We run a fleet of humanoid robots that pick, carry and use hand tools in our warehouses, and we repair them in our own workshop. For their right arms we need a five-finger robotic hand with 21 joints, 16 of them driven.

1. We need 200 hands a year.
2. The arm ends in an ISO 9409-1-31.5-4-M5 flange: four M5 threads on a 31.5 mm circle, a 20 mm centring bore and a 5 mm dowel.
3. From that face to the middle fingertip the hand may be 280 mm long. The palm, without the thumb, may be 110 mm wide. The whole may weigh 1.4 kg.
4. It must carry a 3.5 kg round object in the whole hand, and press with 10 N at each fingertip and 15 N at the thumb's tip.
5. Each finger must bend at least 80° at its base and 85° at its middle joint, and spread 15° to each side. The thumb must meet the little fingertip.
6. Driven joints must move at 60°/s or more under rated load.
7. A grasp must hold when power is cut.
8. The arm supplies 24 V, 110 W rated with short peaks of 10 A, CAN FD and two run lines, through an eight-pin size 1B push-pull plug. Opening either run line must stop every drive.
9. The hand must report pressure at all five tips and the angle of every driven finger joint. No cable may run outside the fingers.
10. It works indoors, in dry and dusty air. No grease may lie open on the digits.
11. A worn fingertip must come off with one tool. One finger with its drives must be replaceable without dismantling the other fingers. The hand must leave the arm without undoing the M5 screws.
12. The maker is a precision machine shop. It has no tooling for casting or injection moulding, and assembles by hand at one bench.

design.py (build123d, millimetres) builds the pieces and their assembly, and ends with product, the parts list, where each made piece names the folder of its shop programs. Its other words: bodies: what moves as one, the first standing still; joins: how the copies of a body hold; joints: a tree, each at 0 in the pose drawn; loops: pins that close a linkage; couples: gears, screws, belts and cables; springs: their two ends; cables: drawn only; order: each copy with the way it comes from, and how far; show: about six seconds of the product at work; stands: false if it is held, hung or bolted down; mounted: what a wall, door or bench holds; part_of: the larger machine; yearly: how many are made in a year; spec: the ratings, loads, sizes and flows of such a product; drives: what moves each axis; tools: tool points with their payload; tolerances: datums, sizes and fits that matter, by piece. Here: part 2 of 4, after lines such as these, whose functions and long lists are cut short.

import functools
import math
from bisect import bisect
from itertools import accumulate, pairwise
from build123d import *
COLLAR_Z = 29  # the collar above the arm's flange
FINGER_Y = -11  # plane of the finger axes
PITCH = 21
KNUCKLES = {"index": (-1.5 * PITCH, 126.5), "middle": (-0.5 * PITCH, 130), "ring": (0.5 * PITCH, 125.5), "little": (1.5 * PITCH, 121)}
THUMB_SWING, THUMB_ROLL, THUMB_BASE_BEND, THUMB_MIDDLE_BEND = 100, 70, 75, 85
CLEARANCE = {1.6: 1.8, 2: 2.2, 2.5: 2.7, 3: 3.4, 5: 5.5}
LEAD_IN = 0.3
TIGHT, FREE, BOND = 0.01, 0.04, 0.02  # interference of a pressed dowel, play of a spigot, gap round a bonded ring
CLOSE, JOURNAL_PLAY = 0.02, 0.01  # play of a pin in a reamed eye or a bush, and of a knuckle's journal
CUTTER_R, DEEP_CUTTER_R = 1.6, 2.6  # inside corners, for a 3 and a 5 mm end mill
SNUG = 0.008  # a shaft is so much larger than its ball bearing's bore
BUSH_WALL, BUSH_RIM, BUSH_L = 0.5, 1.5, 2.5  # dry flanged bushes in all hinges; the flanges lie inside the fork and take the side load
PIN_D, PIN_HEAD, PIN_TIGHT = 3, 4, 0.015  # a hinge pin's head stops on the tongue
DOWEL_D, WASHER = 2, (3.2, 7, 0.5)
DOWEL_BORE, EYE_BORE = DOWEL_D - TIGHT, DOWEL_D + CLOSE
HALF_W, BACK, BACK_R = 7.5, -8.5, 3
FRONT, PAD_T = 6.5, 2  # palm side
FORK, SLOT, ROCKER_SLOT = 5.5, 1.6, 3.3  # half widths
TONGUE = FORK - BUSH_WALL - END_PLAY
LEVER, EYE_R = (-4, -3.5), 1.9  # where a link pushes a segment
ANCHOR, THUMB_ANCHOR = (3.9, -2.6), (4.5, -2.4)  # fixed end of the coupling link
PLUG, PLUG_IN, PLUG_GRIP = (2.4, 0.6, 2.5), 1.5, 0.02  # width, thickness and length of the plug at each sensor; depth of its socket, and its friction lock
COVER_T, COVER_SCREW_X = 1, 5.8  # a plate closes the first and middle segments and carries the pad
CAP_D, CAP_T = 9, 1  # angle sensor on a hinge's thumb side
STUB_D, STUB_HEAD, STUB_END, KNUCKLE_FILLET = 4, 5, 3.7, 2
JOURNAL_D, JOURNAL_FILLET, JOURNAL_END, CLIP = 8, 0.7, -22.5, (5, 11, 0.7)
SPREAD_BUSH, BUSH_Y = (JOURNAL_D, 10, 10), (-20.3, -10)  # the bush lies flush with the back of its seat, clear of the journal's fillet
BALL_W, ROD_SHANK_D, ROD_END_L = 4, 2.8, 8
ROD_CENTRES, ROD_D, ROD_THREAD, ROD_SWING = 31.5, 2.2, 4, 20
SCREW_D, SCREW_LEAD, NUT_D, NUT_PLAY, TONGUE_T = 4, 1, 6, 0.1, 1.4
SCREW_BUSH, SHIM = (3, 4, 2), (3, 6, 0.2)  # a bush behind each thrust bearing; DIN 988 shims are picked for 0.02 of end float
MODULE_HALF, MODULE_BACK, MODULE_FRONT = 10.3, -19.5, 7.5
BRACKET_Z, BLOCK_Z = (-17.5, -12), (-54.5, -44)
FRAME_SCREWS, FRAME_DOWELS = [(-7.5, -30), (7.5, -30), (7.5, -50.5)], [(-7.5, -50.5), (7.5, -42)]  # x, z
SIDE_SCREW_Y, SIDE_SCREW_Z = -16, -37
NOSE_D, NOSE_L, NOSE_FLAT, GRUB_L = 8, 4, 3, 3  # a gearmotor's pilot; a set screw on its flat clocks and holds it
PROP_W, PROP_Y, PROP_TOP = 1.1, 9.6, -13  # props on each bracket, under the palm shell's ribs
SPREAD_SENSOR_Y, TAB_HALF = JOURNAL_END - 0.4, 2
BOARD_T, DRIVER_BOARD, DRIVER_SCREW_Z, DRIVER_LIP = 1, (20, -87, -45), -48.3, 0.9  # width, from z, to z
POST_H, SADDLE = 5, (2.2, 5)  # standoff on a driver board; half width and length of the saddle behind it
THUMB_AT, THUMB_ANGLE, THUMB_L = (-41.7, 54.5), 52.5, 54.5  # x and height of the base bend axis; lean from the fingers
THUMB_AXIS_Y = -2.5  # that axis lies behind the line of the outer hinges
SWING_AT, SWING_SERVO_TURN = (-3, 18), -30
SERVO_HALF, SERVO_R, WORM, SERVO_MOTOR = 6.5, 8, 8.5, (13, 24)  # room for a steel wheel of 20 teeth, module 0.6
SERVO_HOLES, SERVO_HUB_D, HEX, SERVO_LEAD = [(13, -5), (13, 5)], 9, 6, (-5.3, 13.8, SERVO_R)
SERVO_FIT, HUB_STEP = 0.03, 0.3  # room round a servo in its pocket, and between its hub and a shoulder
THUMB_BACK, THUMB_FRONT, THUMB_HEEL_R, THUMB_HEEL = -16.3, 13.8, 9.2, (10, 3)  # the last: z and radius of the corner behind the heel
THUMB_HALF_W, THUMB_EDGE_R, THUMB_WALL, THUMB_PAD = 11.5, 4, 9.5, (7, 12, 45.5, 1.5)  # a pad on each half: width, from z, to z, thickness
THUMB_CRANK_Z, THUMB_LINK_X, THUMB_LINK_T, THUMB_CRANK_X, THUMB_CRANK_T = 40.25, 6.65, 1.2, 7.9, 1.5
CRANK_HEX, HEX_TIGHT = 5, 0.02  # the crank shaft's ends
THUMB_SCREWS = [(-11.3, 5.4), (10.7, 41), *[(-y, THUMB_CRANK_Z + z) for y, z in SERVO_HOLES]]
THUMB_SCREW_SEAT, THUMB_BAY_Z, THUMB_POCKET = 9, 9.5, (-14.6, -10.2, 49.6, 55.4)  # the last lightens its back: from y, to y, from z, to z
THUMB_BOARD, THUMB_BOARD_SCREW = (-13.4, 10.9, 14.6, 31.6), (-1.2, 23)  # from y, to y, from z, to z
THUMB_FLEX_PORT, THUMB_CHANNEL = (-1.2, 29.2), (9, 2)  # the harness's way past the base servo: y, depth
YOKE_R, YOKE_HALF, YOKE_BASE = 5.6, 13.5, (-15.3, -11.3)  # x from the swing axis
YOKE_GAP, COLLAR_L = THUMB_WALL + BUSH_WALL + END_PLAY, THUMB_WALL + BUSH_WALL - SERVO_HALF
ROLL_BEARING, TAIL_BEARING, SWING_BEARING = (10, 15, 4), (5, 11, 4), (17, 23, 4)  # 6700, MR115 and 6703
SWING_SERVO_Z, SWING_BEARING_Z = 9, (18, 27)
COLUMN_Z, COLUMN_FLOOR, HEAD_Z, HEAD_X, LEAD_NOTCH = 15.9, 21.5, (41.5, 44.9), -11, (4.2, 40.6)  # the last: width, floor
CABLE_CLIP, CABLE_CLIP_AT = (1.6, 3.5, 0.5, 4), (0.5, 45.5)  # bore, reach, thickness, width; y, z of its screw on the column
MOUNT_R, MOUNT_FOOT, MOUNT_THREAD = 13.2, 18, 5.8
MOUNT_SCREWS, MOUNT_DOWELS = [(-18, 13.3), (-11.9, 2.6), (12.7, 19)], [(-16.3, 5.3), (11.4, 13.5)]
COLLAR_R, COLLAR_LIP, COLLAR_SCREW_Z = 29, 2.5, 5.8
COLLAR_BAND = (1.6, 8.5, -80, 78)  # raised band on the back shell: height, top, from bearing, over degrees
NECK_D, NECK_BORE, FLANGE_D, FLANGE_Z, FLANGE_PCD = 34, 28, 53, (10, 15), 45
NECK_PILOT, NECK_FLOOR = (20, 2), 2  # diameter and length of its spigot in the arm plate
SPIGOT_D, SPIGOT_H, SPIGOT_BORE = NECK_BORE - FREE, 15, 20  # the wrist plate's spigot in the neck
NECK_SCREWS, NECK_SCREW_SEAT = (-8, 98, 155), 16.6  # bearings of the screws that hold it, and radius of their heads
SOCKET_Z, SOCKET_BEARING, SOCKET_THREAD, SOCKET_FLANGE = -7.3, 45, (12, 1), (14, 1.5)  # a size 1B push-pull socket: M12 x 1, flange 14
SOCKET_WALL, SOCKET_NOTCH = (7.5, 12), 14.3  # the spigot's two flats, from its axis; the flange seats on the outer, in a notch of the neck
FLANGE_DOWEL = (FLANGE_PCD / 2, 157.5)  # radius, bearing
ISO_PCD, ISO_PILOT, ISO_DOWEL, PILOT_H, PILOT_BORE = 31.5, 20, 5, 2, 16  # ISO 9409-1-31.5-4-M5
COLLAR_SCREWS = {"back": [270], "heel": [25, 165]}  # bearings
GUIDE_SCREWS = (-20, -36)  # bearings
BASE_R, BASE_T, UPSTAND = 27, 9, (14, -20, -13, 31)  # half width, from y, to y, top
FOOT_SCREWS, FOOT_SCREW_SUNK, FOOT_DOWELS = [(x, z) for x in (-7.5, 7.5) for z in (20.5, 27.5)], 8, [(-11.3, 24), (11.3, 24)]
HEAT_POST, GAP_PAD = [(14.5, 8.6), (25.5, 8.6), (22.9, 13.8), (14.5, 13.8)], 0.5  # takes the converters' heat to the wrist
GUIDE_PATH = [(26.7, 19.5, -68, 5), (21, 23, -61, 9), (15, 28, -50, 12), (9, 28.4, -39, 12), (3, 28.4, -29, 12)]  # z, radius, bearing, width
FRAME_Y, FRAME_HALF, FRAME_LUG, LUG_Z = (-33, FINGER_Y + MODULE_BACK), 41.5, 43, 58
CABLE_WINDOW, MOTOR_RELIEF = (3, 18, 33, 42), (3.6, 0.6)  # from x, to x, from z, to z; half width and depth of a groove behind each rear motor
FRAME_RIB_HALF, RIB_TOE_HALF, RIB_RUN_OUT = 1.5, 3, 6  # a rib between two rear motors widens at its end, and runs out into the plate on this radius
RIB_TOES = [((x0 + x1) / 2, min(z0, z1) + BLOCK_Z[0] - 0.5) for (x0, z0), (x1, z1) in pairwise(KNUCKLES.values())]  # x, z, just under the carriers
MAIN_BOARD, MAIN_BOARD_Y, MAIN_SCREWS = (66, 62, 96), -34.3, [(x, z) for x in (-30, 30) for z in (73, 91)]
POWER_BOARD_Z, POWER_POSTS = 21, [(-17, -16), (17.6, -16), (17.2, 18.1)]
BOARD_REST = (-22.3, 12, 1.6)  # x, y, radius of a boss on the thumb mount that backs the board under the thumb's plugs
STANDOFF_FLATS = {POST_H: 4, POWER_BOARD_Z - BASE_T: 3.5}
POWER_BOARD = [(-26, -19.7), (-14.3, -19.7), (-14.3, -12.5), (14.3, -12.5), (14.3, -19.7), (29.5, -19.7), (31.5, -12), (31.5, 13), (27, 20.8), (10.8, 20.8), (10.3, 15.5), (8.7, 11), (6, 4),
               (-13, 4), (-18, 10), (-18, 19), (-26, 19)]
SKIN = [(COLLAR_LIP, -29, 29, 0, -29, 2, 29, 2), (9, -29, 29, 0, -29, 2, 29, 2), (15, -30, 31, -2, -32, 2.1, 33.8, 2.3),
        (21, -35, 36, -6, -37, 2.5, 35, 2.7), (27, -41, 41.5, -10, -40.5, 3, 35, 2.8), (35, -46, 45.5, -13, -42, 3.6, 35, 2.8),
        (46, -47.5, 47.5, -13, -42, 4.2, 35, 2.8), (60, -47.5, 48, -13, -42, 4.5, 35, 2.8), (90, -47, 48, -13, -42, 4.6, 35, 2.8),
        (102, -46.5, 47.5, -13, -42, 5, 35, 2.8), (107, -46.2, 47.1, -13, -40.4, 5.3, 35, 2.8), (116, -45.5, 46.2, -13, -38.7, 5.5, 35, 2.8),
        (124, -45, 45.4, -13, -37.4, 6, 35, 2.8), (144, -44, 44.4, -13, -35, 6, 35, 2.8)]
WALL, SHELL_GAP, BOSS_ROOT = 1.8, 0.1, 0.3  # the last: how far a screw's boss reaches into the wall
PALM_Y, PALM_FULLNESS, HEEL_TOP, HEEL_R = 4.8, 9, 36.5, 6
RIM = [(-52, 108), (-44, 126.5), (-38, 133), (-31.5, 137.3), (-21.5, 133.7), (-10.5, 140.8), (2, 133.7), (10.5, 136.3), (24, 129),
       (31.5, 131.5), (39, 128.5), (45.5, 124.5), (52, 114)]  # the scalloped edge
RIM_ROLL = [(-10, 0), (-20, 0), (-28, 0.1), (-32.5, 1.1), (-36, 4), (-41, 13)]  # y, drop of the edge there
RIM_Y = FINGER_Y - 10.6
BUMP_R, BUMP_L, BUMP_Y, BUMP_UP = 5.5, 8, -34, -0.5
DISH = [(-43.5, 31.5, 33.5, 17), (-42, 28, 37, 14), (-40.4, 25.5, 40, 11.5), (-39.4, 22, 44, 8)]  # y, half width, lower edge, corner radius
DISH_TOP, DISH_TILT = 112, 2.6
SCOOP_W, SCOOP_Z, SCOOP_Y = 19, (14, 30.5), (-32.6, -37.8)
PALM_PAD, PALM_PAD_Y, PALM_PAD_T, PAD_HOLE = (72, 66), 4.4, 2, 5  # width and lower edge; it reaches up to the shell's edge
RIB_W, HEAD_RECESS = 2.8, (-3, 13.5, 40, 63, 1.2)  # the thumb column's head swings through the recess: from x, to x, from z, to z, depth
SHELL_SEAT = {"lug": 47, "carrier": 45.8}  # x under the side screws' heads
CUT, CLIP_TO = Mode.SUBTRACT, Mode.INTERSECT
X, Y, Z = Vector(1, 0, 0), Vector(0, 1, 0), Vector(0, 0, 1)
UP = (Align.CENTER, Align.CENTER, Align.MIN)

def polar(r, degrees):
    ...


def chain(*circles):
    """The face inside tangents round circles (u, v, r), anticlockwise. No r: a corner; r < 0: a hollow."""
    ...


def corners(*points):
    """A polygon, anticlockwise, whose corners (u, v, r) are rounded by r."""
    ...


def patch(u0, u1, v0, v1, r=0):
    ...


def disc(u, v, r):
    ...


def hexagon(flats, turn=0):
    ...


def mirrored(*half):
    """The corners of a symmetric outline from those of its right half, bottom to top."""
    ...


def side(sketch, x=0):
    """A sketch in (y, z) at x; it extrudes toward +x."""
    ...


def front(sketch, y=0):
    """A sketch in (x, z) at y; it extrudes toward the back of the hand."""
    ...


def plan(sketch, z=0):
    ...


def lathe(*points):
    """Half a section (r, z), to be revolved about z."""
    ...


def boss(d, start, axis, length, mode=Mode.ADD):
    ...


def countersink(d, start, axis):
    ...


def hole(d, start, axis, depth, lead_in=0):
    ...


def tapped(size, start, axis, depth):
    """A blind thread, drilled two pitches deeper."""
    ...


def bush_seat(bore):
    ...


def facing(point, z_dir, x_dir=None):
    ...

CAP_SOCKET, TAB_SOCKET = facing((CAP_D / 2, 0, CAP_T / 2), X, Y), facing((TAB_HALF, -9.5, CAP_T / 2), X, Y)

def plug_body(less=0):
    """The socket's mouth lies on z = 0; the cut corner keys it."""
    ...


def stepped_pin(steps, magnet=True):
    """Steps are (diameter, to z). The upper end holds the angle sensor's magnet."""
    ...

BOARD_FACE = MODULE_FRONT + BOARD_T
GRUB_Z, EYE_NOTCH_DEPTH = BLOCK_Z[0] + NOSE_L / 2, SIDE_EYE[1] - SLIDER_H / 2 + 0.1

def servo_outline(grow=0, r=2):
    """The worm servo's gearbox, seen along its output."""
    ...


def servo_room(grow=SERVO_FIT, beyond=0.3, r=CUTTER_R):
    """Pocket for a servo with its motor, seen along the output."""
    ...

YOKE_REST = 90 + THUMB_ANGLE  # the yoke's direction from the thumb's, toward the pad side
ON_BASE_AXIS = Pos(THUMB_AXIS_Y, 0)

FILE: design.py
def thumb_half(way):
    """One half of the base segment; way is its side of the parting."""
    with BuildPart() as part:
        outline = chain((THUMB_AXIS_Y, 0, THUMB_HEEL_R), (THUMB_FRONT - 3.5, 3.5 - THUMB_HEEL_R, 3.5), (THUMB_FRONT - 4, THUMB_L - 1.5, 4), (0, THUMB_L, FRONT),
                        (THUMB_BACK + 4, THUMB_L - 1, 4), (THUMB_BACK + THUMB_HEEL[1], *THUMB_HEEL))
        extrude(side(outline), way * THUMB_HALF_W)
        rounding = patch(-THUMB_HALF_W, THUMB_HALF_W, THUMB_BACK, THUMB_FRONT, THUMB_EDGE_R)
        extrude(plan(rounding, -12), THUMB_L + 24, mode=CLIP_TO)
        reach = SERVO_HUB_D / 2 + BUSH_RIM + 0.2  # recess in which the yoke's arm swings
        sweep = [Vector(*polar(30, 90 - a)) + Vector(*polar(reach, 90 - a + turn)) for a, turn in ((YOKE_REST + 80, -90), (YOKE_REST - THUMB_BASE_BEND, 90))]
        extrude(side(ON_BASE_AXIS * chain((0, 0, reach), tuple(sweep[0])[:2], (30, -30), tuple(sweep[1])[:2]), way * THUMB_WALL), way * 5, mode=CUT)
        for pocket in servo_room():
            extrude(side(ON_BASE_AXIS * pocket), way * SERVO_HALF, mode=CUT)
            extrude(side(Pos(0, THUMB_CRANK_Z) * Rot(0, 0, 180) * pocket), way * SERVO_HALF, mode=CUT)
        extrude(side(ON_BASE_AXIS * patch(-SERVO_HUB_D / 2, WORM, 0, SERVO_R + 2)), way * SERVO_HALF, mode=CUT)  # no knife edge where the pockets meet
        (y0, y1, z0, z1), mouth, room = THUMB_BOARD, THUMB_L - 7.7 - COVER_T, 0.6
        bay = corners((y0 - room, THUMB_BAY_Z, CUTTER_R), (y1 + room, THUMB_BAY_Z, CUTTER_R), (y1 + room, z1 + 4, CUTTER_R), (7, z1 + 4), (7, mouth), (20, mouth), (20, 70),
                      (-8.9, 70), (-8.9, z1 + room), (y0 - room, z1 + room, CUTTER_R))
        extrude(side(bay), way * THUMB_WALL, mode=CUT)  # board, crank, link and the middle segment's root
        extrude(side(patch(*THUMB_POCKET, 2)), way * THUMB_WALL, mode=CUT)
        anchor = (THUMB_ANCHOR[0], THUMB_L + THUMB_ANCHOR[1])
        boss(2 * EYE_R, (way * FORK, *anchor), way * X, THUMB_WALL - FORK)
        hole(bush_seat(SERVO_HUB_D), (way * THUMB_WALL, THUMB_AXIS_Y, 0), -way * X, THUMB_WALL)
        hole(bush_seat(PIN_D), (0, 0, THUMB_L), way * X, THUMB_HALF_W)
        hole(DOWEL_BORE if way < 0 else EYE_BORE, (0, *anchor), way * X, THUMB_HALF_W)
        for y, z in THUMB_SCREWS:
            hole(1.6, (0, y, z), way * X, THUMB_HALF_W)
            hole(CLEARANCE[1.6], (0, y, z), way * X, THUMB_HALF_W if way < 0 else SERVO_HALF)
            if way < 0:
                hole(3.3, (-THUMB_HALF_W, y, z), X, THUMB_HALF_W - THUMB_SCREW_SEAT)
        if way < 0:
            y, depth = THUMB_CHANNEL  # the harness leaves at the heel, inside the yoke
            extrude(side(patch(y - SLOT, y + SLOT, -12, z0)), -SERVO_HALF - depth, mode=CUT)
            hole(2, (0, *THUMB_BOARD_SCREW), -X, THUMB_HALF_W)
    return part.part


def make_thumb_back_half():
    return thumb_half(1)


def make_thumb_front_half():
    return thumb_half(-1)


def make_thumb_base_pad():
    width, z0, z1, thickness = THUMB_PAD
    with BuildPart() as part:
        with BuildSketch():
            RectangleRounded(width, z1 - z0, 2)
        extrude(amount=thickness)
    return part.part


THUMB_CRANK_R = math.hypot(*LEVER)


def make_thumb_crank():
    with BuildPart() as part:
        extrude(chain((0, 0, 4.4), (THUMB_CRANK_R, 0, EYE_R)), THUMB_CRANK_T)
        hole(DOWEL_D, (THUMB_CRANK_R, 0, 0), Z, THUMB_CRANK_T)
        extrude(hexagon(CRANK_HEX), THUMB_CRANK_T, mode=CUT)
    return part.part


CRANK_PIN_L, CRANK_PIN_SEAT = THUMB_CRANK_T + THUMB_LINK_T, DOWEL_D + 2 * TIGHT


def make_crank_pin():
    """Pressed into the crank by its lower end; the link runs on the upper."""
    with BuildPart() as part:
        r, pressed = DOWEL_D / 2, CRANK_PIN_SEAT / 2
        revolve(lathe((0, 0), (pressed, 0), (pressed, THUMB_CRANK_T - 0.1), (r, THUMB_CRANK_T), (r, CRANK_PIN_L - 0.15), (r - 0.15, CRANK_PIN_L), (0, CRANK_PIN_L)), Axis.Z)
    return part.part


CRANK_SHAFT_L, YOKE_SHAFT_L, HEX_LEAD_IN = 2 * (THUMB_CRANK_X + THUMB_CRANK_T), 2 * YOKE_HALF, 0.6
YOKE_SHAFT_HEX = HEX - CLOSE  # across its ground flats


def chamfered_hexagon(flats, z0, z1):
    """A hexagon bar along z, turned off at both ends to just under its flats."""
    with BuildPart() as bar:
        r = flats / 2 - 0.05
        extrude(plan(hexagon(flats), z0), z1 - z0)
        revolve(lathe((0, z0), (r, z0), (r + HEX_LEAD_IN, z0 + HEX_LEAD_IN), (r + HEX_LEAD_IN, z1 - HEX_LEAD_IN), (r, z1), (0, z1)), Axis.Z, mode=CLIP_TO)
    return bar.part


def make_crank_shaft():
    """The cranks are pressed on up to its round shoulders."""
    with BuildPart() as part:
        extrude(hexagon(HEX), SERVO_HALF, both=True)
        Cylinder(HEX / 2 - 0.05, 2 * THUMB_CRANK_X)
        add(chamfered_hexagon(CRANK_HEX + HEX_TIGHT, -CRANK_SHAFT_L / 2, CRANK_SHAFT_L / 2))
    return part.part


def make_yoke_shaft():
    """It slides through the yoke, both collars and the servo's hub; a screw and washer hold each end."""
    with BuildPart() as part:
        add(chamfered_hexagon(YOKE_SHAFT_HEX, 0, YOKE_SHAFT_L))
        tapped(3, (0, 0, 0), Z, 6.5)
        tapped(3, (0, 0, YOKE_SHAFT_L), -Z, 6.5)
    return part.part


def make_yoke_collar():
    """The base hinge's journal."""
    with BuildPart() as part:
        Cylinder((SERVO_HUB_D - CLOSE) / 2, COLLAR_L, align=UP)
        chamfer(part.edges().sort_by(Axis.Z)[-1], LEAD_IN)
        extrude(hexagon(HEX + BOND), COLLAR_L, mode=CUT)
    return part.part


SPACER_D, SPACER_L, THUMB_PIN_L = 4.5, THUMB_WALL - FORK, 2 * THUMB_HALF_W
THUMB_PIN_STEPS = [(PIN_D - CLOSE, THUMB_HALF_W - TONGUE), (PIN_D + PIN_TIGHT, THUMB_HALF_W + TONGUE), (SPACER_D, THUMB_HALF_W + TONGUE + SPACER_L), (PIN_D - CLOSE, THUMB_PIN_L)]


def make_thumb_pin():
    """Its collar stops on the tongue; the spacer fills the other side."""
    return stepped_pin(THUMB_PIN_STEPS, magnet=False)


def make_thumb_spacer():
    with BuildPart() as part:
        Cylinder(SPACER_D / 2, SPACER_L, align=UP)
        hole(PIN_D + 0.1, (0, 0, 0), Z, SPACER_L)
    return part.part


YOKE_EYE = THUMB_AT[0] - SWING_AT[0]
STEM_SHOULDER, STEM_HEX, STEM_END = 11.4, (-SERVO_HALF - HUB_STEP, -HEAD_X - TAIL_BEARING[2]), -HEAD_X - 0.2


def make_thumb_yoke():
    """About the roll axis, x from the swing axis. Its stem runs in a bearing on each side of the roll servo."""
    with BuildPart() as part:
        extrude(front(chain((YOKE_EYE, 0, YOKE_R), (YOKE_BASE[1], -STEM_SHOULDER / 2 - 0.1), (YOKE_BASE[1], STEM_SHOULDER / 2 + 0.1))), YOKE_HALF, both=True)
        extrude(patch(-50, YOKE_BASE[0], -YOKE_GAP, YOKE_GAP, CUTTER_R), 6, both=True, mode=CUT)
        boss(STEM_SHOULDER, (YOKE_BASE[1], 0, 0), X, HEAD_X - YOKE_BASE[1])
        boss(ROLL_BEARING[0] + SNUG, (HEAD_X, 0, 0), X, STEM_HEX[0] - HEAD_X)
        chamfer(part.edges().sort_by(Axis.X)[-1], LEAD_IN)
        add(Plane.YZ * chamfered_hexagon(HEX, HEAD_X, STEM_HEX[1]))
        boss(TAIL_BEARING[0] + SNUG / 2, (STEM_HEX[1], 0, 0), X, STEM_END - STEM_HEX[1])
        chamfer(part.edges().sort_by(Axis.X)[-1], LEAD_IN)
        tapped(3, (STEM_END, 0, 0), -X, 6.8)
        extrude(front(Pos(YOKE_EYE, 0) * hexagon(HEX + BOND)), YOKE_HALF, both=True, mode=CUT)
    return part.part


RING_T, RING_GROOVE, RING_D, COLUMN_BORE = 0.5, 16.4, 18.8, SERVO_MOTOR[0] + 0.2
ROLL_SEATS, ROLL_LEDGE = [(-1, ROLL_BEARING), (1, TAIL_BEARING)], 1.2
MOUNT_TOP = SWING_BEARING_Z[1] + SWING_BEARING[2]


def make_thumb_column():
    """About the swing axis. The roll servo stands in it between two walls, and is screwed to the wider one."""
    with BuildPart() as part:
        r, axis_z, groove, (under, floor) = (SWING_BEARING[0] + SNUG) / 2, THUMB_AT[1], SWING_BEARING_Z[0] - RING_T - 0.05, HEAD_Z
        revolve(lathe((0, COLUMN_Z), (r - LEAD_IN, COLUMN_Z), (r, COLUMN_Z + LEAD_IN), (r, groove), (RING_GROOVE / 2, groove), (RING_GROOVE / 2, SWING_BEARING_Z[0]),
                      (r, SWING_BEARING_Z[0]), (r, MOUNT_TOP), (r + 0.7, MOUNT_TOP), (r + 0.7, under), (0, under)), Axis.Z)
        add(chamfered_hexagon(HEX, SWING_SERVO_Z - 4, COLUMN_FLOOR))
        near, far, back = ROLL_BEARING[1] / 2 + 1.5, TAIL_BEARING[1] / 2 + 1.5, -6.5
        extrude(plan(chain((0, 0, r + 1), (-HEAD_X, WORM - far), (-HEAD_X, WORM + far), (-SERVO_HALF, WORM + near), (HEAD_X, WORM + near), (HEAD_X, back)), under), floor - under)
        extrude(side(chain((back, floor), (WORM + near, floor), (WORM, axis_z, near), (back + 2, axis_z + 5.5, 2)), HEAD_X), -SERVO_HALF - HEAD_X)
        extrude(side(chain((WORM - far, floor), (WORM + far, floor), (WORM, axis_z, far)), -HEAD_X), HEAD_X + SERVO_HALF + 0.1)
        hole(COLUMN_BORE, (0, 0, COLUMN_FLOOR), Z, 50)
        extrude(plan(patch(-SERVO_HALF, LEAD_NOTCH[0] - SERVO_HALF, -12, 0), LEAD_NOTCH[1]), floor - LEAD_NOTCH[1], mode=CUT)  # the servo's lead is laid in from above
        for way, (_, outside, width) in ROLL_SEATS:
            hole(outside + BOND, (-way * HEAD_X, WORM, axis_z), -way * X, width, LEAD_IN)
            hole(outside - ROLL_LEDGE, (0, WORM, axis_z), way * X, -HEAD_X)
        for y, z in SERVO_HOLES:
            hole(1.6, (HEAD_X, WORM - y, axis_z + z), X, -HEAD_X)
        hole(2, (HEAD_X, *CABLE_CLIP_AT), X, -HEAD_X)
    return part.part


ON_SWING_AXIS = Pos(*SWING_AT) * Rot(0, 0, SWING_SERVO_TURN - 90)


def swing_servo_room(grow):
    return [ON_SWING_AXIS * pocket for pocket in servo_room(grow, 2, DEEP_CUTTER_R)]


def make_thumb_mount():
    """Each bearing goes in from its own side, up to a step between them."""
    with BuildPart() as part:
        deck, (lower, upper), (_, outside, width) = SWING_SERVO_Z + SERVO_HALF, SWING_BEARING_Z, SWING_BEARING
        feet = chain((*MOUNT_SCREWS[0], 2.8), BOARD_REST, (*MOUNT_DOWELS[0], 2.4), (*MOUNT_SCREWS[1], 2.8), (-5.5, -0.4, 2), (6.1, 5.8, 2), (*MOUNT_DOWELS[1], 2.4),
                     (*MOUNT_SCREWS[2], 2.4), (6, 22.5, 3))
        extrude(plan(feet, BASE_T), MOUNT_FOOT - BASE_T)
        extrude(plan(disc(*BOARD_REST), MOUNT_FOOT), POWER_BOARD_Z - MOUNT_FOOT)
        extrude(plan(disc(*SWING_AT, MOUNT_R), deck + 0.5), MOUNT_TOP - deck - 0.5)
        for pocket in swing_servo_room(0.15):
            extrude(plan(pocket, BASE_T), deck + 0.2 - BASE_T, mode=CUT)
        hole(outside + BOND, (*SWING_AT, MOUNT_TOP), -Z, MOUNT_TOP - upper, LEAD_IN)
        hole(outside + BOND, (*SWING_AT, BASE_T), Z, lower + width - BASE_T)
        hole(outside - 1.4, (*SWING_AT, BASE_T), Z, 30)
        for x, y in MOUNT_SCREWS:
            hole(CLEARANCE[2.5], (x, y, BASE_T), Z, 30)
        for x, y in MOUNT_DOWELS:
            hole(EYE_BORE, (x, y, BASE_T), Z, 30, 0.2)
    return part.part


# ======== Wrist and frame ========
def ring_of(pcd, start=0):
    return [polar(pcd / 2, start + 90 * k) for k in range(4)]


def radial(r, bearing, z):
    """A point, and the way from it toward the wrist's axis."""
    return (*polar(r, bearing), z), (*polar(-1, bearing), 0)


REGISTER_Z, LIGHTENING_HOLE, RIM_HOLE, RIM_HOLE_R, NECK_COUNTERSINK = 4, 8, 6.5, 21.5, 6.72 + NECK_D - 2 * NECK_SCREW_SEAT


def make_arm_plate():
    """Its underside follows ISO 9409-1-31.5-4-M5."""
    with BuildPart() as part:
        r, top = FLANGE_D / 2 - 0.5, FLANGE_Z[0]
        revolve(lathe((PILOT_BORE / 2, 0), (ISO_PILOT / 2 - 0.5, 0), (ISO_PILOT / 2, 0.5), (ISO_PILOT / 2, PILOT_H), (r - 0.5, PILOT_H), (r, PILOT_H + 0.5), (r, top),
                      (NECK_PILOT[0] / 2, top), (NECK_PILOT[0] / 2, REGISTER_Z), (PILOT_BORE / 2, REGISTER_Z)), Axis.Z)
        for x, y in ring_of(ISO_PCD, 45):
            hole(CLEARANCE[5], (x, y, top), -Z, top)
            hole(9.5, (x, y, top), -Z, 5.3)
        for (x, y), d in zip(ring_of(ISO_PCD), (ISO_DOWEL, *[LIGHTENING_HOLE] * 3)):
            hole(d, (x, y, top), -Z, top)
        for x, y in ring_of(FLANGE_PCD):
            hole(3, (x, y, top), -Z, top)
        hole(DOWEL_BORE, (*polar(*FLANGE_DOWEL), top), -Z, top)
        for k in range(1, 8):
            hole(RIM_HOLE, (*polar(RIM_HOLE_R, FLANGE_DOWEL[1] + 45 * k), top), -Z, top)
    return part.part


def make_neck():
    """It is screwed to the arm plate first; the hand is then set into it and held by three screws from the side."""
    with BuildPart() as part:
        (bottom, top), r, spigot, foot = FLANGE_Z, FLANGE_D / 2, (NECK_PILOT[0] - FREE) / 2, FLANGE_Z[0] - NECK_PILOT[1]
        revolve(lathe((PILOT_BORE / 2, foot), (spigot - 0.5, foot), (spigot, foot + 0.5), (spigot, bottom), (r - 0.5, bottom), (r, bottom + 0.5),
                      (r, top - 0.8), (r - 0.8, top), (NECK_D / 2, top, 1), (NECK_D / 2, COLLAR_Z), (NECK_BORE / 2 + 0.5, COLLAR_Z), (NECK_BORE / 2, COLLAR_Z - 0.5),
                      (NECK_BORE / 2, bottom + NECK_FLOOR), (PILOT_BORE / 2, bottom + NECK_FLOOR)), Axis.Z)
        half, z = SOCKET_NOTCH / 2, COLLAR_Z + SOCKET_Z
        extrude(Rot(0, 0, SOCKET_BEARING) * side(chain((0, z, half), (half, COLLAR_Z + 1), (-half, COLLAR_Z + 1))), FLANGE_D, mode=CUT)
        for bearing in NECK_SCREWS:
            hole(CLEARANCE[3], *radial(NECK_D / 2, bearing, z), 5)
            countersink(NECK_COUNTERSINK, *radial(NECK_D / 2, bearing, z))
        hole(DOWEL_D + FREE, (*polar(*FLANGE_DOWEL), top), -Z, top - bottom)
        for bearing in GUIDE_SCREWS:
            hole(2, (*polar(FLANGE_PCD / 2, bearing), top), -Z, top - bottom)
        for x, y in ring_of(FLANGE_PCD):
            hole(CLEARANCE[3], (x, y, top), -Z, top - bottom)
    return part.part


GUIDE_FOOT_T = 1.5


def make_cable_guide():
    """The grey band that guards the flange's edge where the arm's own cables pass it."""
    with BuildPart() as part:
        bands = []
        for z, r, bearing, width in GUIDE_PATH:
            half = math.degrees(width / 2 / r)
            inner, outer = ([polar(q, bearing + half * k) for k in (-1, 0, 1)] for q in (r - 1, r + 1))
            rim = [Edge.make_three_point_arc(*outer), Edge.make_line(outer[2], inner[2]), Edge.make_three_point_arc(*inner[::-1]), Edge.make_line(inner[0], outer[0])]
            bands.append(plan(Face(Wire(rim)), z))
        loft(bands)
        foot = (disc(0, 0, FLANGE_D / 2 + 1.2) - disc(0, 0, NECK_D / 2 + 1.3)) & corners((0, 0), polar(50, -58), polar(50, -12))
        extrude(plan(foot, FLANGE_Z[1]), GUIDE_FOOT_T)
        extrude(plan(disc(0, 0, FLANGE_D / 2 + 0.3)), FLANGE_Z[1], mode=CUT)
        for bearing in GUIDE_SCREWS:
            hole(CLEARANCE[2] + 0.2, (*polar(FLANGE_PCD / 2, bearing), FLANGE_Z[1]), Z, GUIDE_FOOT_T)
    return part.part


SERVO_FLOOR = SWING_SERVO_Z - SERVO_HALF
HARNESS_HOLE = (21.2, 8, 6.4, 13)  # across and along the swing servo, from its axis; width and length, which pass the inlet's plugs
WRIST_POCKET = [(-25, 0), (-22.5, -11.5), (-7, -11.5), (-7, -3), (-11.5, 0)]
UPSTAND_NOTCH = (3.5, 17)  # between the foot's screws: half width, floor


def make_wrist_plate():
    with BuildPart() as part:
        half, y0, y1, top = UPSTAND
        revolve(lathe((0, -SPIGOT_H), (SPIGOT_D / 2 - 0.5, -SPIGOT_H), (SPIGOT_D / 2, 0.5 - SPIGOT_H), (SPIGOT_D / 2, 0),
                      (COLLAR_R - 1, 0), (COLLAR_R, 1), (COLLAR_R, COLLAR_LIP - 0.2), (BASE_R, COLLAR_LIP - 0.2), (BASE_R, BASE_T), (0, BASE_T)), Axis.Z)
        (inner, outer), r, corner = SOCKET_WALL, SPIGOT_BORE / 2, 4.2
        v = math.sqrt((r - corner) ** 2 - (inner - corner) ** 2)
        for room in (chain((inner - corner, -v, corner), (inner - corner, v, corner), (0, 0, r)), patch(outer, SPIGOT_D, -r, r)):
            extrude(Rot(0, 0, SOCKET_BEARING) * room, -SPIGOT_H, mode=CUT)
        extrude(plan(patch(-half, half, y0, y1, 1), BASE_T), top - BASE_T)
        extrude(front(patch(-UPSTAND_NOTCH[0], *UPSTAND_NOTCH, top), y1), y1 - y0, mode=CUT)
        extrude(plan(corners(*[(*p, 1.5) for p in HEAT_POST]), BASE_T), POWER_BOARD_Z - GAP_PAD - BASE_T)
        for pocket in [*swing_servo_room(SERVO_FIT), corners(*[(*p, DEEP_CUTTER_R) for p in WRIST_POCKET])]:
            extrude(plan(pocket, SERVO_FLOOR), BASE_T - SERVO_FLOOR, mode=CUT)
        u, v, width, length = HARNESS_HOLE
        extrude(ON_SWING_AXIS * patch(u - width / 2, u + width / 2, v - length / 2, v + length / 2, 3.1), BASE_T, mode=CUT)
        hole(SOCKET_THREAD[0], *radial(NECK_BORE / 2, SOCKET_BEARING, SOCKET_Z), NECK_BORE / 2)
        for bearing in NECK_SCREWS:
            hole(3, *radial(NECK_BORE / 2, bearing, SOCKET_Z), NECK_BORE / 2)
        for x, y in MOUNT_SCREWS:
            tapped(2.5, (x, y, BASE_T), -Z, MOUNT_THREAD)
        for x, y in MOUNT_DOWELS:
            hole(DOWEL_BORE, (x, y, BASE_T), -Z, 4)
        for x, y in POWER_POSTS:
            tapped(2, (x, y, BASE_T), -Z, 4)
        for x, z in FOOT_SCREWS:
            hole(3, (x, y0, z), Y, y1 - y0)
        for x, z in FOOT_DOWELS:
            hole(DOWEL_BORE, (x, y0, z), Y, y1 - y0)
        for bearing in sum(COLLAR_SCREWS.values(), []):
            tapped(2.5, *radial(BASE_R, bearing, COLLAR_SCREW_Z), 5.3)
    return part.part


LUG_Y = FINGER_Y + SIDE_SCREW_Y

def make_palm_frame():
    with BuildPart() as part:
        back, face = FRAME_Y
        tops = [(x + step * PITCH / 2, z - 23.5) for x, z in reversed(KNUCKLES.values()) for step in (0.8, -0.8)]
        outline = corners((-20, 24, 4), (20, 24, 4), (38, 38, 6), (FRAME_HALF, 46, 6), (FRAME_HALF, tops[0][1], 3), *[(*p, 2) for p in tops[1:-1]],
                          (-FRAME_HALF, tops[-1][1], 3), (-FRAME_HALF, 46, 6), (-38, 38, 6))
        extrude(front(outline, face), face - back)
        rib = lambda z: mirrored((FRAME_RIB_HALF, 32.5, 3), (FRAME_RIB_HALF, z - 2 * RIB_RUN_OUT, 8), (RIB_TOE_HALF, z - RIB_RUN_OUT, 8), (RIB_TOE_HALF, z, 0))
        ribs = [(x + u, v, r) for x, z in reversed(RIB_TOES) for u, v, r in rib(z)]
        foot = corners((-14, 17, 3), (14, 17, 3), (PITCH + FRAME_RIB_HALF, 31.5, 2), *ribs[1:-1], (-PITCH - FRAME_RIB_HALF, 31.5, 2))
        extrude(front(foot, UPSTAND[1]), UPSTAND[1] - face - 2)
        extrude(front(foot & outline, face + 2), 2)
        for x, z in RIB_TOES:
            run_out = chain((face + RIB_RUN_OUT, z, RIB_RUN_OUT), (UPSTAND[1], z, RIB_RUN_OUT))
            extrude(side(run_out, x), RIB_TOE_HALF, both=True, mode=CUT)
        for way in (1, -1):
            lug = patch(*sorted((way * 38, way * FRAME_LUG)), LUG_Z - 4, LUG_Z + 4, 1.5)
            extrude(front(lug, LUG_Y + 3.5), LUG_Y + 3.5 - back - 1)
            hole(2.5, (way * FRAME_LUG, LUG_Y, LUG_Z), -way * X, 5)
            window = patch(*sorted(way * x for x in CABLE_WINDOW[:2]), *CABLE_WINDOW[2:], 2.5)
            extrude(front(window, face), face - back, mode=CUT)
        for x, z in KNUCKLES.values():
            inner = abs(x) < PITCH
            for window in (patch(x * 0.94 - 5, x * 0.94 + 5, 47, z + BLOCK_Z[0] - 5, 3), patch(x - 4.3, x + 4.3, z - 45, z - 27 if inner else MAIN_SCREWS[-1][1] - 3, DEEP_CUTTER_R)):
                extrude(front(window, face), face - back, mode=CUT)
            extrude(front(patch(x - MOTOR_RELIEF[0], x + MOTOR_RELIEF[0], 36 if inner else 24, z + GRUB_Z + 3, DEEP_CUTTER_R), face), MOTOR_RELIEF[1], mode=CUT)
            for u, v in FRAME_DOWELS:
                hole(EYE_BORE, (x + u, back, z + v), Y, face - back)
            for u, v in FRAME_SCREWS:
                hole(CLEARANCE[2], (x + u, back, z + v), Y, face - back)
                countersink(4.7, (x + u, back, z + v), Y)
        for x, z in MAIN_SCREWS:
            boss(4.6, (x, back, z), -Y, back - MAIN_BOARD_Y)
            hole(2, (x, MAIN_BOARD_Y, z), Y, face - MAIN_BOARD_Y)
        for x, z in FOOT_SCREWS:
            hole(CLEARANCE[3], (x, back, z), Y, 14)
            hole(6, (x, back, z), Y, FOOT_SCREW_SUNK)
        for x, z in FOOT_DOWELS:
            hole(EYE_BORE, (x, UPSTAND[1], z), -Y, 4.5)
    return part.part


# ======== Boards, bare ========
def board(outline, holes):
    with BuildPart() as part:
        extrude(outline, BOARD_T)
        with Locations(*holes):
            Cylinder(CLEARANCE[2] / 2, BOARD_T, align=UP, mode=CUT)
    return part.part


def rectangle(width, v0, v1):
    return [(-width / 2, v0), (width / 2, v0), (width / 2, v1), (-width / 2, v1)]


DRIVER_OUTLINE, DRIVER_HOLES = rectangle(*DRIVER_BOARD), [(0, DRIVER_SCREW_Z)]
MAIN_OUTLINE = rectangle(*MAIN_BOARD)
THUMB_OUTLINE = [(THUMB_BOARD[i], THUMB_BOARD[k]) for i, k in ((0, 2), (1, 2), (1, 3), (0, 3))]


def make_driver_board():
    return board(corners(*DRIVER_OUTLINE), DRIVER_HOLES)


def make_main_board():
    return board(corners(*MAIN_OUTLINE), MAIN_SCREWS)


def make_thumb_board():
    return board(corners(*THUMB_OUTLINE), [THUMB_BOARD_SCREW])


def make_power_board():
    return board(corners(*POWER_BOARD), POWER_POSTS)


# ======== Shells ========
def skin_at(z):
    """The skin's row at any height, on curves that never overshoot the named rows."""
    steps = [b[0] - a[0] for a, b in zip(SKIN, SKIN[1:])]
    rates = [[(v - u) / h for u, v in zip(a, b)] for a, b, h in zip(SKIN, SKIN[1:], steps)]
    slopes = [rates[0], *([2 * p * q / (p + q) if p * q > 0 else 0 for p, q in zip(a, b)] for a, b in zip(rates, rates[1:])), rates[-1]]
    k = min(max(bisect([row[0] for row in SKIN], z) - 1, 0), len(steps) - 1)
    t, h = (z - SKIN[k][0]) / steps[k], steps[k]
    return [(1 + 2 * t) * (1 - t) ** 2 * a + t * (1 - t) ** 2 * h * p + t * t * (3 - 2 * t) * b + t * t * (t - 1) * h * q
            for a, b, p, q in zip(SKIN[k], SKIN[k + 1], slopes[k], slopes[k + 1])]


def half_section(z, x0, x1, seam, y, n, past, spans=16):
    """A D: it bulges from the seam to y with fullness n (2 is an ellipse), and may run straight on past the seam."""
    turns = [k * math.pi / 400 for k in range(401)]
    fine = [Vector((x0 + x1) / 2 + (x1 - x0) / 2 * math.copysign(abs(math.cos(t)) ** (2 / n), math.cos(t)),
                   seam + (y - seam) * (math.sin(t) ** (2 / n) if 0 < k < 400 else 0), z) for k, t in enumerate(turns)]
    run = [0, *accumulate((b - a).length for a, b in zip(fine, fine[1:]))]
    spots = [(bisect(run, s := run[-1] * k / spans) - 1, s) for k in range(1, spans)]
    points = [fine[0], *(fine[i] + (fine[i + 1] - fine[i]) * ((s - run[i]) / (run[i + 1] - run[i])) for i, s in spots), fine[-1]]
    ways = [Y * (way * math.copysign(run[-1] / spans, y - seam)) for way in (1, -1)]
    straight = [points[-1], *([points[-1] + Y * past, points[0] + Y * past] if past else []), points[0]]
    return Face(Wire([Edge.make_spline(points, ways, parameters=list(range(spans + 1)), scale=False), *Wire.make_polygon(straight, close=False).edges()]))


def skin(shell, z0, z1, wall=0, step=4):
    """Sections through a shell's outside or, with a wall, through the room in it, which runs past its edges."""
    way, count, sections = -1 if shell == "back" else 1, round((z1 - z0) / step), []
    for k in range(count + 1):
        z = z0 + (z1 - z0) * k / count
        row, above, below = (skin_at(max(z + dz, COLLAR_LIP)) for dz in (0, 0.5, -0.5))
        inset = [wall * math.hypot(1, a - b) for a, b in zip(above, below)]
        y, n = {"back": (row[4] + inset[4], row[5]), "heel": (row[6] - inset[6], row[7]), "palm": (PALM_Y - wall, PALM_FULLNESS)}[shell]
        sections.append(half_section(z, row[1] + inset[1], row[2] - inset[2], row[3] + way * (-0.15 if wall else SHELL_GAP), y, n, -way * 1.5 * bool(wall)))
    return sections


def under_rim(wall=0):
    """Sections, from the seam to the back, through all that lies below the rolled, scalloped edge."""
    sections = []
    for y, drop in RIM_ROLL:
        edge = [Vector(x, y + wall * (drop > 1) * 0.6, z - drop - wall) for x, z in RIM]
        feet = [Vector(p.X, p.Y, -5) for p in (edge[-1], edge[0])]
        sections.append(Face(Wire([Edge.make_spline(edge, parameters=[x for x, _ in RIM]), *Wire.make_polygon([edge[-1], *feet, edge[0]], close=False).edges()])))
    return sections


def dish(wall=0):
    """Sections through the shallow dish in the back, which runs out toward the knuckles."""
    tilt = Pos(0, DISH[-1][0], DISH[-1][2]) * Rot(DISH_TILT, 0, 0) * Pos(0, -DISH[-1][0], -DISH[-1][2])
    return [tilt * front(patch(-half - wall / 3, half + wall / 3, low - wall / 3, DISH_TOP, r), y + wall) for y, half, low, r in DISH]


def scoop(wall=0):
    """The arch under the dish, on its slanted floor."""
    (z0, z1), (y0, y1), r = SCOOP_Z, SCOOP_Y, SCOOP_W / 2 + wall
    floor = Plane((0, y0 + wall, z0), x_dir=X, z_dir=(0, z0 - z1, y1 - y0))
    return floor * chain((-r, 0), (r, 0), (0, math.hypot(z1 - z0, y1 - y0) - SCOOP_W / 2, r))


def bump(x, z, wall=0):
    """Half the section of a knuckle bump, and its axis."""
    centre = Vector(x, BUMP_Y - 0.18 * (KNUCKLES["middle"][1] - z), z + BUMP_UP)
    arc = Edge.make_ellipse(BUMP_L - wall, BUMP_R - wall, Plane(centre, x_dir=Z, z_dir=-X), 0, 180)
    return Face(Wire([arc, Edge.make_line(arc @ 1, arc @ 0)])), Axis(centre, Z)


SHELL_SCREWS = [(way, FRAME_LUG, SHELL_SEAT["lug"], LUG_Z) for way in (-1, 1)] + [
    (way, 1.5 * PITCH + MODULE_HALF, SHELL_SEAT["carrier"], KNUCKLES[name][1] + SIDE_SCREW_Z) for way, name in ((-1, "index"), (1, "little"))]
COLLAR_SEAT = COLLAR_R - 0.6


def drill_collar(shell):
    for bearing in COLLAR_SCREWS[shell]:
        hole(CLEARANCE[2.5], (*polar(BASE_R - 1, bearing), COLLAR_SCREW_Z), (*polar(1, bearing), 0), 5)
        hole(5.2, (*polar(COLLAR_SEAT, bearing), COLLAR_SCREW_Z), (*polar(1, bearing), 0), 2)


def back_body(wall):
    with BuildPart() as body:
        loft(skin("back", COLLAR_LIP - bool(wall), SKIN[-1][0], wall))
        with BuildPart(mode=CUT):  # all above the rim
            extrude(front(patch(-50, 50, 112, 150), -11), 27.5)
            loft(under_rim(wall), mode=CUT)
        loft(dish(wall), mode=CUT)
        extrude(scoop(wall), 12, mode=CUT)
        for x, z in KNUCKLES.values():
            revolve(*bump(x, z, wall))
    return body.part


@functools.cache
def make_back_shell():
    with BuildPart() as part:
        add(back_body(0))
        height, top, start, sweep = COLLAR_BAND
        band = lathe((COLLAR_R - 1, COLLAR_LIP), (COLLAR_R + height, COLLAR_LIP, 1), (COLLAR_R + height, top, 1), (COLLAR_R - 1, top))
        revolve(Rot(0, 0, start) * band, Axis.Z, sweep)
        add(back_body(WALL), mode=CUT)
        extrude(plan(patch(-42.2, 43.5, RIM_Y, 0, 2), 118), 30, mode=CUT)  # the fingers' opening
        for way, foot, seat, z in SHELL_SCREWS:
            flank = abs(skin_at(z)[1 if way < 0 else 2])
            boss(7, (way * foot, LUG_Y, z), way * X, flank - WALL + BOSS_ROOT - foot)
            hole(CLEARANCE[2.5], (way * foot, LUG_Y, z), way * X, 9)
            hole(5.2, (way * seat, LUG_Y, z), way * X, 4)
        drill_collar("back")
    return part.part


POST_TOP = FINGER_Y + BOARD_FACE + POST_H
PALM_SCREWS = [(x, z + DRIVER_SCREW_Z) for x, z in KNUCKLES.values()]
PALM_EDGE = [(x + step * (HALF_W + 0.5), z - 11.5) for x, z in KNUCKLES.values() for step in (-1, 1)]  # clears each finger when bent


@functools.cache
def make_palm_shell():
    with BuildPart() as part:
        loft(skin("palm", HEEL_TOP + 0.2, 124, step=8))
        loft(skin("palm", HEEL_TOP - 1, 125, WALL, step=8), mode=CUT)
        extrude(front(corners((-55, PALM_EDGE[0][1]), *[(*p, 3) for p in PALM_EDGE[1:-1]], (55, PALM_EDGE[-1][1]), (55, 130), (-55, 130)), 10), 30, mode=CUT)
        width, low = PALM_PAD
        extrude(front(patch(-width / 2 - 0.3, width / 2 + 0.3, low - 0.3, 140, 8.3), 8), 8 - PALM_PAD_Y, mode=CUT)
        for (x0, z0), (x1, z1) in pairwise(KNUCKLES.values()):  # ribs pass a grasp on to the brackets and carriers, and keep the wall off the sliders
            rib = patch((x0 + x1 - RIB_W) / 2, (x0 + x1 + RIB_W) / 2, max(z0, z1) + BLOCK_Z[1] - DRIVER_LIP, min(z0, z1) + BRACKET_Z[1], 1)
            extrude(front(rib, PALM_PAD_Y - 0.5), PALM_PAD_Y - 0.5 - FINGER_Y - PROP_Y - SHELL_GAP)
        x0, x1, z0, z1, depth = HEAD_RECESS
        extrude(front(patch(x0 - WALL, x1 + WALL, z0 - WALL, z1 + WALL, 3 + WALL), POST_TOP), -1)
        extrude(front(patch(x0, x1, z0, z1, 3), PALM_Y - depth), -4, mode=CUT)
        for x, z in PALM_SCREWS:
            boss(6, (x, POST_TOP, z), Y, 1)
            hole(CLEARANCE[2] + 0.2, (x, POST_TOP, z), Y, 3)
            countersink(4.6, (x, PALM_PAD_Y, z), -Y)
    return part.part


def heel_body(wall):
    with BuildPart() as body:
        loft(skin("heel", COLLAR_LIP - bool(wall), HEEL_TOP + 2, wall, step=2))
        top, nose = HEEL_TOP - wall, SKIN[-1][6] + 1 - wall
        extrude(side(corners((-20, -5), (nose, -5), (nose, top, HEEL_R - wall), (-20, top))), 55, both=True, mode=CLIP_TO)
    return body.part


@functools.cache
def make_heel_cover():
    with BuildPart() as part:
        add(heel_body(0))
        add(heel_body(WALL), mode=CUT)
        extrude(plan(patch(-43.5, 43.5, -30, PALM_Y - WALL, 8), HEEL_TOP - 3), 4, mode=CUT)  # open under the palm shell
        reach = SWING_BEARING[0] / 2 + 5.5  # the thumb's harness passes beside the column
        extrude(plan(chain((SWING_AT[0] - reach, 0), (SWING_AT[0] + reach, 0), (*SWING_AT, reach)), MOUNT_TOP + 1), 10, mode=CUT)
        drill_collar("heel")
    return part.part


def make_palm_pad():
    """The palm shell's screws are reached through its holes."""
    with BuildPart() as part:
        half, low = PALM_PAD[0] / 2, PALM_PAD[1]
        extrude(corners((-half, low, 8), (half, low, 8), (half, PALM_EDGE[-1][1], 2), *[(*p, 3) for p in PALM_EDGE[-2:0:-1]], (-half, PALM_EDGE[0][1], 2)), PALM_PAD_T)
        for x, z in PALM_SCREWS:
            hole(PAD_HOLE, (x, z, 0), Z, PALM_PAD_T)
    return part.part


# ======== Bought parts ========
def bearing_ring(size, outer):
    bore, outside, width = size
    split, land = (0.68 * bore + 0.32 * outside) / 2, (0.3 * bore + 0.7 * outside) / 2
    with BuildPart() as part:
        if outer:
            revolve(lathe((land, 0), (outside / 2, 0), (outside / 2, width), (land, width), (land, width - 0.2), (split + 0.05, width - 0.2), (split + 0.05, 0.2), (land, 0.2)), Axis.Z)
        else:
            revolve(lathe((bore / 2, 0), (split, 0), (split, width), (bore / 2, width)), Axis.Z)
    return part.part


def sleeve(bore, outside, length):
    with BuildPart() as part:
        Cylinder(outside / 2, length, align=UP)
        hole(bore, (0, 0, 0), Z, length)
    return part.part


def thrust_washer(size, turning):
    """The shaft washer of a thrust ball bearing, on z = 0, or its housing washer with the balls' cage."""
    bore, outside, height = size
    with BuildPart() as part:
        if turning:
            revolve(lathe((bore / 2, 0), (outside / 2 - 0.1, 0), (outside / 2 - 0.1, 0.3 * height), (bore / 2, 0.3 * height)), Axis.Z)
        else:
            r, cage = bore / 2 + 0.1, outside / 2 - 0.2
            revolve(lathe((r, 0.3 * height), (cage, 0.3 * height), (cage, 0.7 * height), (outside / 2, 0.7 * height), (outside / 2, height), (r, height)), Axis.Z)
    return part.part


def flanged_bush(bore, length=BUSH_L):
    """The flange's back lies on z = 0."""
    with BuildPart() as part:
        boss(bush_seat(bore), (0, 0, 0), Z, length - BUSH_WALL)
        chamfer(part.edges().sort_by(Axis.Z)[-1], LEAD_IN)
        boss(bore + 2 * BUSH_RIM, (0, 0, 0), -Z, BUSH_WALL)
        hole(bore, (0, 0, -BUSH_WALL), Z, length)
    return part.part


def dowel(length, d=DOWEL_D):
    with BuildPart() as part:
        Cylinder(d / 2, length, align=UP)
        chamfer(part.edges().filter_by(GeomType.CIRCLE), 0.1 * d)
    return part.part


def screw(standard, size, length):
    """Bears on z = 0, shank toward -z."""
    head, height = {"ISO4762": {1.6: (3, 1.6), 2: (3.8, 2), 2.5: (4.5, 2.5), 3: (5.5, 3)}, "ISO7045": {1.6: (3.2, 1.3), 2: (4, 1.6)},
                    "ISO7380": {2.5: (4.7, 1.4), 3: (5.7, 1.65)}, "ISO10642": {2: (4.48, 0), 3: (6.72, 0)}}[standard][size]
    r, tip = size / 2, 0.12 * size
    crown = {"ISO4762": [(r, 0), (head / 2, 0), (head / 2, 0.9 * height), (head / 2 - 0.1 * height, height)],
             "ISO7045": [(r, 0), (head / 2, 0), (head / 2, 0.45 * height), (0.3 * head, height)],
             "ISO7380": [(r, 0), (head / 2, 0), (head / 2, 0.15 * height), (0.4 * head, 0.65 * height), (0.27 * head, height)],
             "ISO10642": [(r, r - head / 2), (head / 2, 0)]}[standard]
    with BuildPart() as part:
        revolve(lathe((0, -length), (r - tip, -length), (r, tip - length), *crown, (0, height)), Axis.Z)
        extrude(plan(hexagon(0.7 * size), height), -0.4 * size, mode=CUT)
    return part.part


def make_cable_clip():
    """Its tab lies on z = 0, round the screw; the cable runs along x."""
    with BuildPart() as part:
        bore, reach, thickness, width = CABLE_CLIP
        r = bore / 2 + thickness
        extrude(side(disc(-reach, r, r) + patch(-reach, width / 2, 0, thickness) - disc(-reach, r, bore / 2 - 0.01)), width / 2, both=True)
        hole(CLEARANCE[2], (0, 0, 0), Z, thickness)
    return part.part


def make_gap_pad():
    """Drawn at its free thickness."""
    with BuildPart() as part:
        extrude(corners(*[(*p, 1.5) for p in HEAT_POST]), GAP_PAD + 0.1)
    return part.part


def standoff(length):
    with BuildPart() as part:
        extrude(hexagon(STANDOFF_FLATS[length]), length)
        boss(2, (0, 0, 0), -Z, 3)
        hole(2, (0, 0, length), -Z, 3.5)
    return part.part


def make_spread_bush():
    with BuildPart() as part:
        add(sleeve(*SPREAD_BUSH))
        chamfer(part.edges().filter_by(GeomType.CIRCLE), LEAD_IN)
    return part.part


def make_e_clip():
    with BuildPart() as part:
        extrude(disc(0, 0, CLIP[1] / 2) - disc(0, 0, CLIP[0] / 2) - corners(*mirrored((2.06, 0), (2.06, 2), (2.9, 6))), CLIP[2])
    return part.part


def make_retaining_ring():
    with BuildPart() as part:
        extrude(disc(0, 0, RING_D / 2) - disc(0, 0, RING_GROOVE / 2) - patch(0, RING_D, -1, 1), RING_T)
    return part.part


def rod_end(size):
    """Ball centre at the origin, bore along y, shank toward -z."""
    _, ball, _, eye, width = size
    with BuildPart() as part:
        boss(eye, (0, -width / 2, 0), Y, width)
        chamfer(part.edges().filter_by(GeomType.CIRCLE), 0.35)
        boss(width - 0.1, (0, 0, 0), -Z, 4)
        revolve(lathe((0, -ROD_END_L), (ROD_SHANK_D / 2, -ROD_END_L), (ROD_SHANK_D / 2, -4.3), (0.9, -3.5), (0, -3.5)), Axis.Z)
        hole(2, (0, 0, -ROD_END_L), Z, ROD_THREAD + 0.1)
        Sphere(ball / 2 + 0.03, mode=CUT)
    return part.part


def rod_end_ball(size):
    """Bore along z."""
    bore, ball, collar, _, _ = size
    with BuildPart() as part:
        Sphere(ball / 2)
        Box(ball, ball, BALL_W, mode=CLIP_TO)
        Cylinder(collar / 2, BALL_W)
        Cylinder(bore / 2, BALL_W, mode=CUT)
    return part.part


def gearmotor(size):
    """Front face on z = 0, pilot above it, with its flat toward +y."""
    d, length = size
    with BuildPart() as part:
        boss(d, (0, 0, 0), -Z, length)
        chamfer(part.edges().filter_by(GeomType.CIRCLE), 0.3)
        extrude(plan(disc(0, 0, d) - disc(0, 0, d / 2 - 0.2), -13), 0.5, mode=CUT)  # between gearhead and motor
        extrude(disc(0, 0, (NOSE_D - CLOSE) / 2) - patch(-d, d, NOSE_FLAT, d), NOSE_L)
        hole(SCREW_D + 0.06, (0, 0, 0), Z, NOSE_L)
    return part.part


def make_gearmotor_shaft():
    """Its slot has a flared mouth, which turns the screw's tongue into line."""
    with BuildPart() as part:
        Cylinder(SCREW_D / 2, NOSE_L, align=UP)
        half = TONGUE_T / 2 + 0.05
        extrude(side(corners(*mirrored((half, NOSE_L - 2.8), (half, NOSE_L - 0.6), (half + 0.6, NOSE_L)))), SCREW_D, both=True, mode=CUT)
    return part.part


def make_lead_screw():
    """Sold with both journals and the pointed driving tongue machined."""
    with BuildPart() as part:
        foot, half = BLOCK_Z[0] + NOSE_L - 2.5, TONGUE_T / 2
        boss(SCREW_BUSH[0] - CLOSE, (0, 0, foot), Z, BRACKET_Z[1] - foot)
        chamfer(part.edges().sort_by(Axis.Z)[-1], LEAD_IN)
        boss(SCREW_D, (0, 0, BLOCK_Z[1]), Z, BRACKET_Z[0] - SHIM[2] - BLOCK_Z[1])
        flanks = patch(-3, 3, foot, foot + 2.7) - corners(*mirrored((half - 0.4, foot), (half, foot + 0.4), (half, foot + 2.7)))
        extrude(side(flanks), SCREW_D, both=True, mode=CUT)
    return part.part


def make_set_screw():
    with BuildPart() as part:
        boss(2, (0, 0, 0), -Z, GRUB_L)
        chamfer(part.edges().sort_by(Axis.Z)[0], 0.4)
        extrude(hexagon(0.9), -1.2, mode=CUT)
    return part.part


def make_worm_servo():
    """Output along x, motor toward +z."""
    with BuildPart() as part:
        extrude(side(servo_outline()), SERVO_HALF, both=True)
        boss(SERVO_MOTOR[0] - 0.1, (0, WORM, SERVO_R), Z, SERVO_MOTOR[1])
        chamfer(part.edges().sort_by(Axis.Z)[-1], 0.8)
        hole(SERVO_HUB_D + 0.06, (-SERVO_HALF, 0, 0), X, 2 * SERVO_HALF)
        for y, z in SERVO_HOLES:
            hole(CLEARANCE[1.6], (-SERVO_HALF, y, z), X, 2 * SERVO_HALF)
    return part.part


def make_worm_servo_hub():
    with BuildPart() as part:
        Cylinder(SERVO_HUB_D / 2, 2 * SERVO_HALF)
        extrude(hexagon(HEX + BOND), SERVO_HALF, both=True, mode=CUT)
    return part.part


def make_angle_sensor():
    with BuildPart() as part:
        Cylinder(CAP_D / 2, CAP_T, align=UP)
        chamfer(part.edges().sort_by(Axis.Z)[-1], 0.4)
        hole(STUB_HEAD + 0.5, (0, 0, 0), Z, 0.3)
        add(CAP_SOCKET * plug_body(PLUG_GRIP), mode=CUT)
    return part.part


def make_spread_sensor():
    with BuildPart() as part:
        extrude(chain((0, 0, TAB_HALF), (-TAB_HALF, -11.5), (TAB_HALF, -11.5)), CAP_T)
        add(TAB_SOCKET * plug_body(PLUG_GRIP), mode=CUT)
    return part.part


def make_socket():
    """Push-pull panel socket; its flange seats on z = 0 and the plug comes from +z."""
    with BuildPart() as part:
        boss(SOCKET_THREAD[0], (0, 0, 0), -Z, 12)
        d, face = SOCKET_FLANGE
        Cylinder(d / 2, face, align=UP)
        extrude(plan(disc(0, 0, 4.5) - disc(0, 0, 3.3), face), -9, mode=CUT)
        for x, y in [(0, 0), *(polar(2.1, 360 * k / 7) for k in range(7))]:
            hole(0.7, (x, y, face), -Z, 6)
            boss(1, (x, y, -12), -Z, 2.5)
    return part.part


# ======== Where the copies stand, how they move and the order they go in ========
PLACES, BODIES = {}, {"palm": []}
JOINS, JOINTS, LOOPS, COUPLES, DRIVES, TOOLS, SPRINGS, CABLES = [], [], [], [], [], [], [], []
WORLD, HAND = Location(), Pos(0, 0, COLLAR_Z)


def put(piece, place, body="palm", **joined):
    """Stands one more copy there and gives its name; press=, glue= and the like name what it is joined to."""
    PLACES.setdefault(piece, []).append(place)
    copy = f"{piece}-{len(PLACES[piece])}"
    BODIES.setdefault(body, []).append(copy)
    JOINS.extend([copy, other, kind] for kind, others in joined.items() for other in ([others] if isinstance(others, str) else others))
    return copy


def spot(frame, point=(0, 0, 0)):
    return [round(v, 4) for v in (frame * Pos(Vector(point))).position]


def heading(frame, way):
    return [round(v, 5) for v in ((frame * Pos(way)).position - frame.position).normalized()]


def step(frame, way, *copies, travel=40):
    return {"put": list(copies), "from": heading(frame, way), "travel": travel}


def group(name, first, *steps):
    return {"group": name, "steps": [{"put": list(first)}, *steps]}


def joint(name, on, frame, axis=-X, point=(0, 0, 0), kind="hinge", **more):
    """Each joint moves the body of its own name."""
    JOINTS.append({"name": name, "type": kind, "on": on, "moves": name, "at": spot(frame, point), "axis": heading(frame, axis), **more})


def loop(a, b, frame, point, axis=X, **more):
    LOOPS.append({"between": [a, b], "at": spot(frame, point), "axis": heading(frame, axis), **more})


def drive(name, by, rated, peak, speed, **more):
    DRIVES.append({"joint": name, "by": list(by), "rated": rated, "peak": peak, "speed": speed, "brake": False, **more})


def bearing(name, place, seat, shaft):
    """Bonded in its seat, and pressed on its shaft unless that is a body alone; each is a body and a copy."""
    return put(f"{name} outer ring", place, seat[0], glue=seat[1]), put(f"{name} inner ring", place, shaft[0], press=shaft[1:])


def hinge_bushes(frame, seats, bores=(PIN_HEAD, PIN_D), fork=FORK, run_in=3):
    """One in each cheek, pressed in from inside the fork; gives the steps that put them in."""
    bushes = [put(f"Flanged bush {bore}", frame * facing((way * fork, 0, 0), way * X), body, press=seat) for way, bore, (body, seat) in zip((-1, 1), bores, seats)]
    return [{"put": [bush], "path": [[run_in * v for v in heading(frame, -way * X)], [20 * v for v in heading(frame, Y)]]} for way, bush in zip((-1, 1), bushes)]


def spring(piece, frame, ends, bodies, beside):
    """It works between two bodies, and is listed with the one that it lies along and travels with."""
    copy = put(piece, frame * facing(ends[0], Vector(ends[1]) - Vector(ends[0]), X), beside)
    SPRINGS.append({"copy": copy, "from": [bodies[0], spot(frame, ends[0])], "to": [bodies[1], spot(frame, ends[1])]})
    return copy


def plug_in(socket, body, sensor):
    """Gives the step that pushes a plug into a sensor's socket."""
    return step(socket, Z, put("Sensor plug", socket, body, press=sensor), travel=2)


def hinge_sensor(frame, cheek, pin, half=HALF_W):
    magnet = put("Magnet", frame * facing((-half, 0, 0), X), pin[0], glue=pin[1])
    place = frame * facing((-half, 0, 0), -X, -Z)
    cap = put("Angle sensor", place, cheek[0], glue=cheek[1])
    return [step(frame, -X, magnet, travel=10), step(frame, -X, cap, travel=10), plug_in(place * CAP_SOCKET, cheek[0], cap)]


def across(point, length, x=0):
    """The place of a pin that lies along x through (y, z), its top toward -x."""
    return facing((x + length / 2, *point), -X)


def between(ends, thickness, x=0):
    """The place of a link between two points (y, z)."""
    (y0, z0), (y1, z1) = ends
    return facing((x - thickness / 2, y0, z0), X, (0, y1 - y0, z1 - z0))
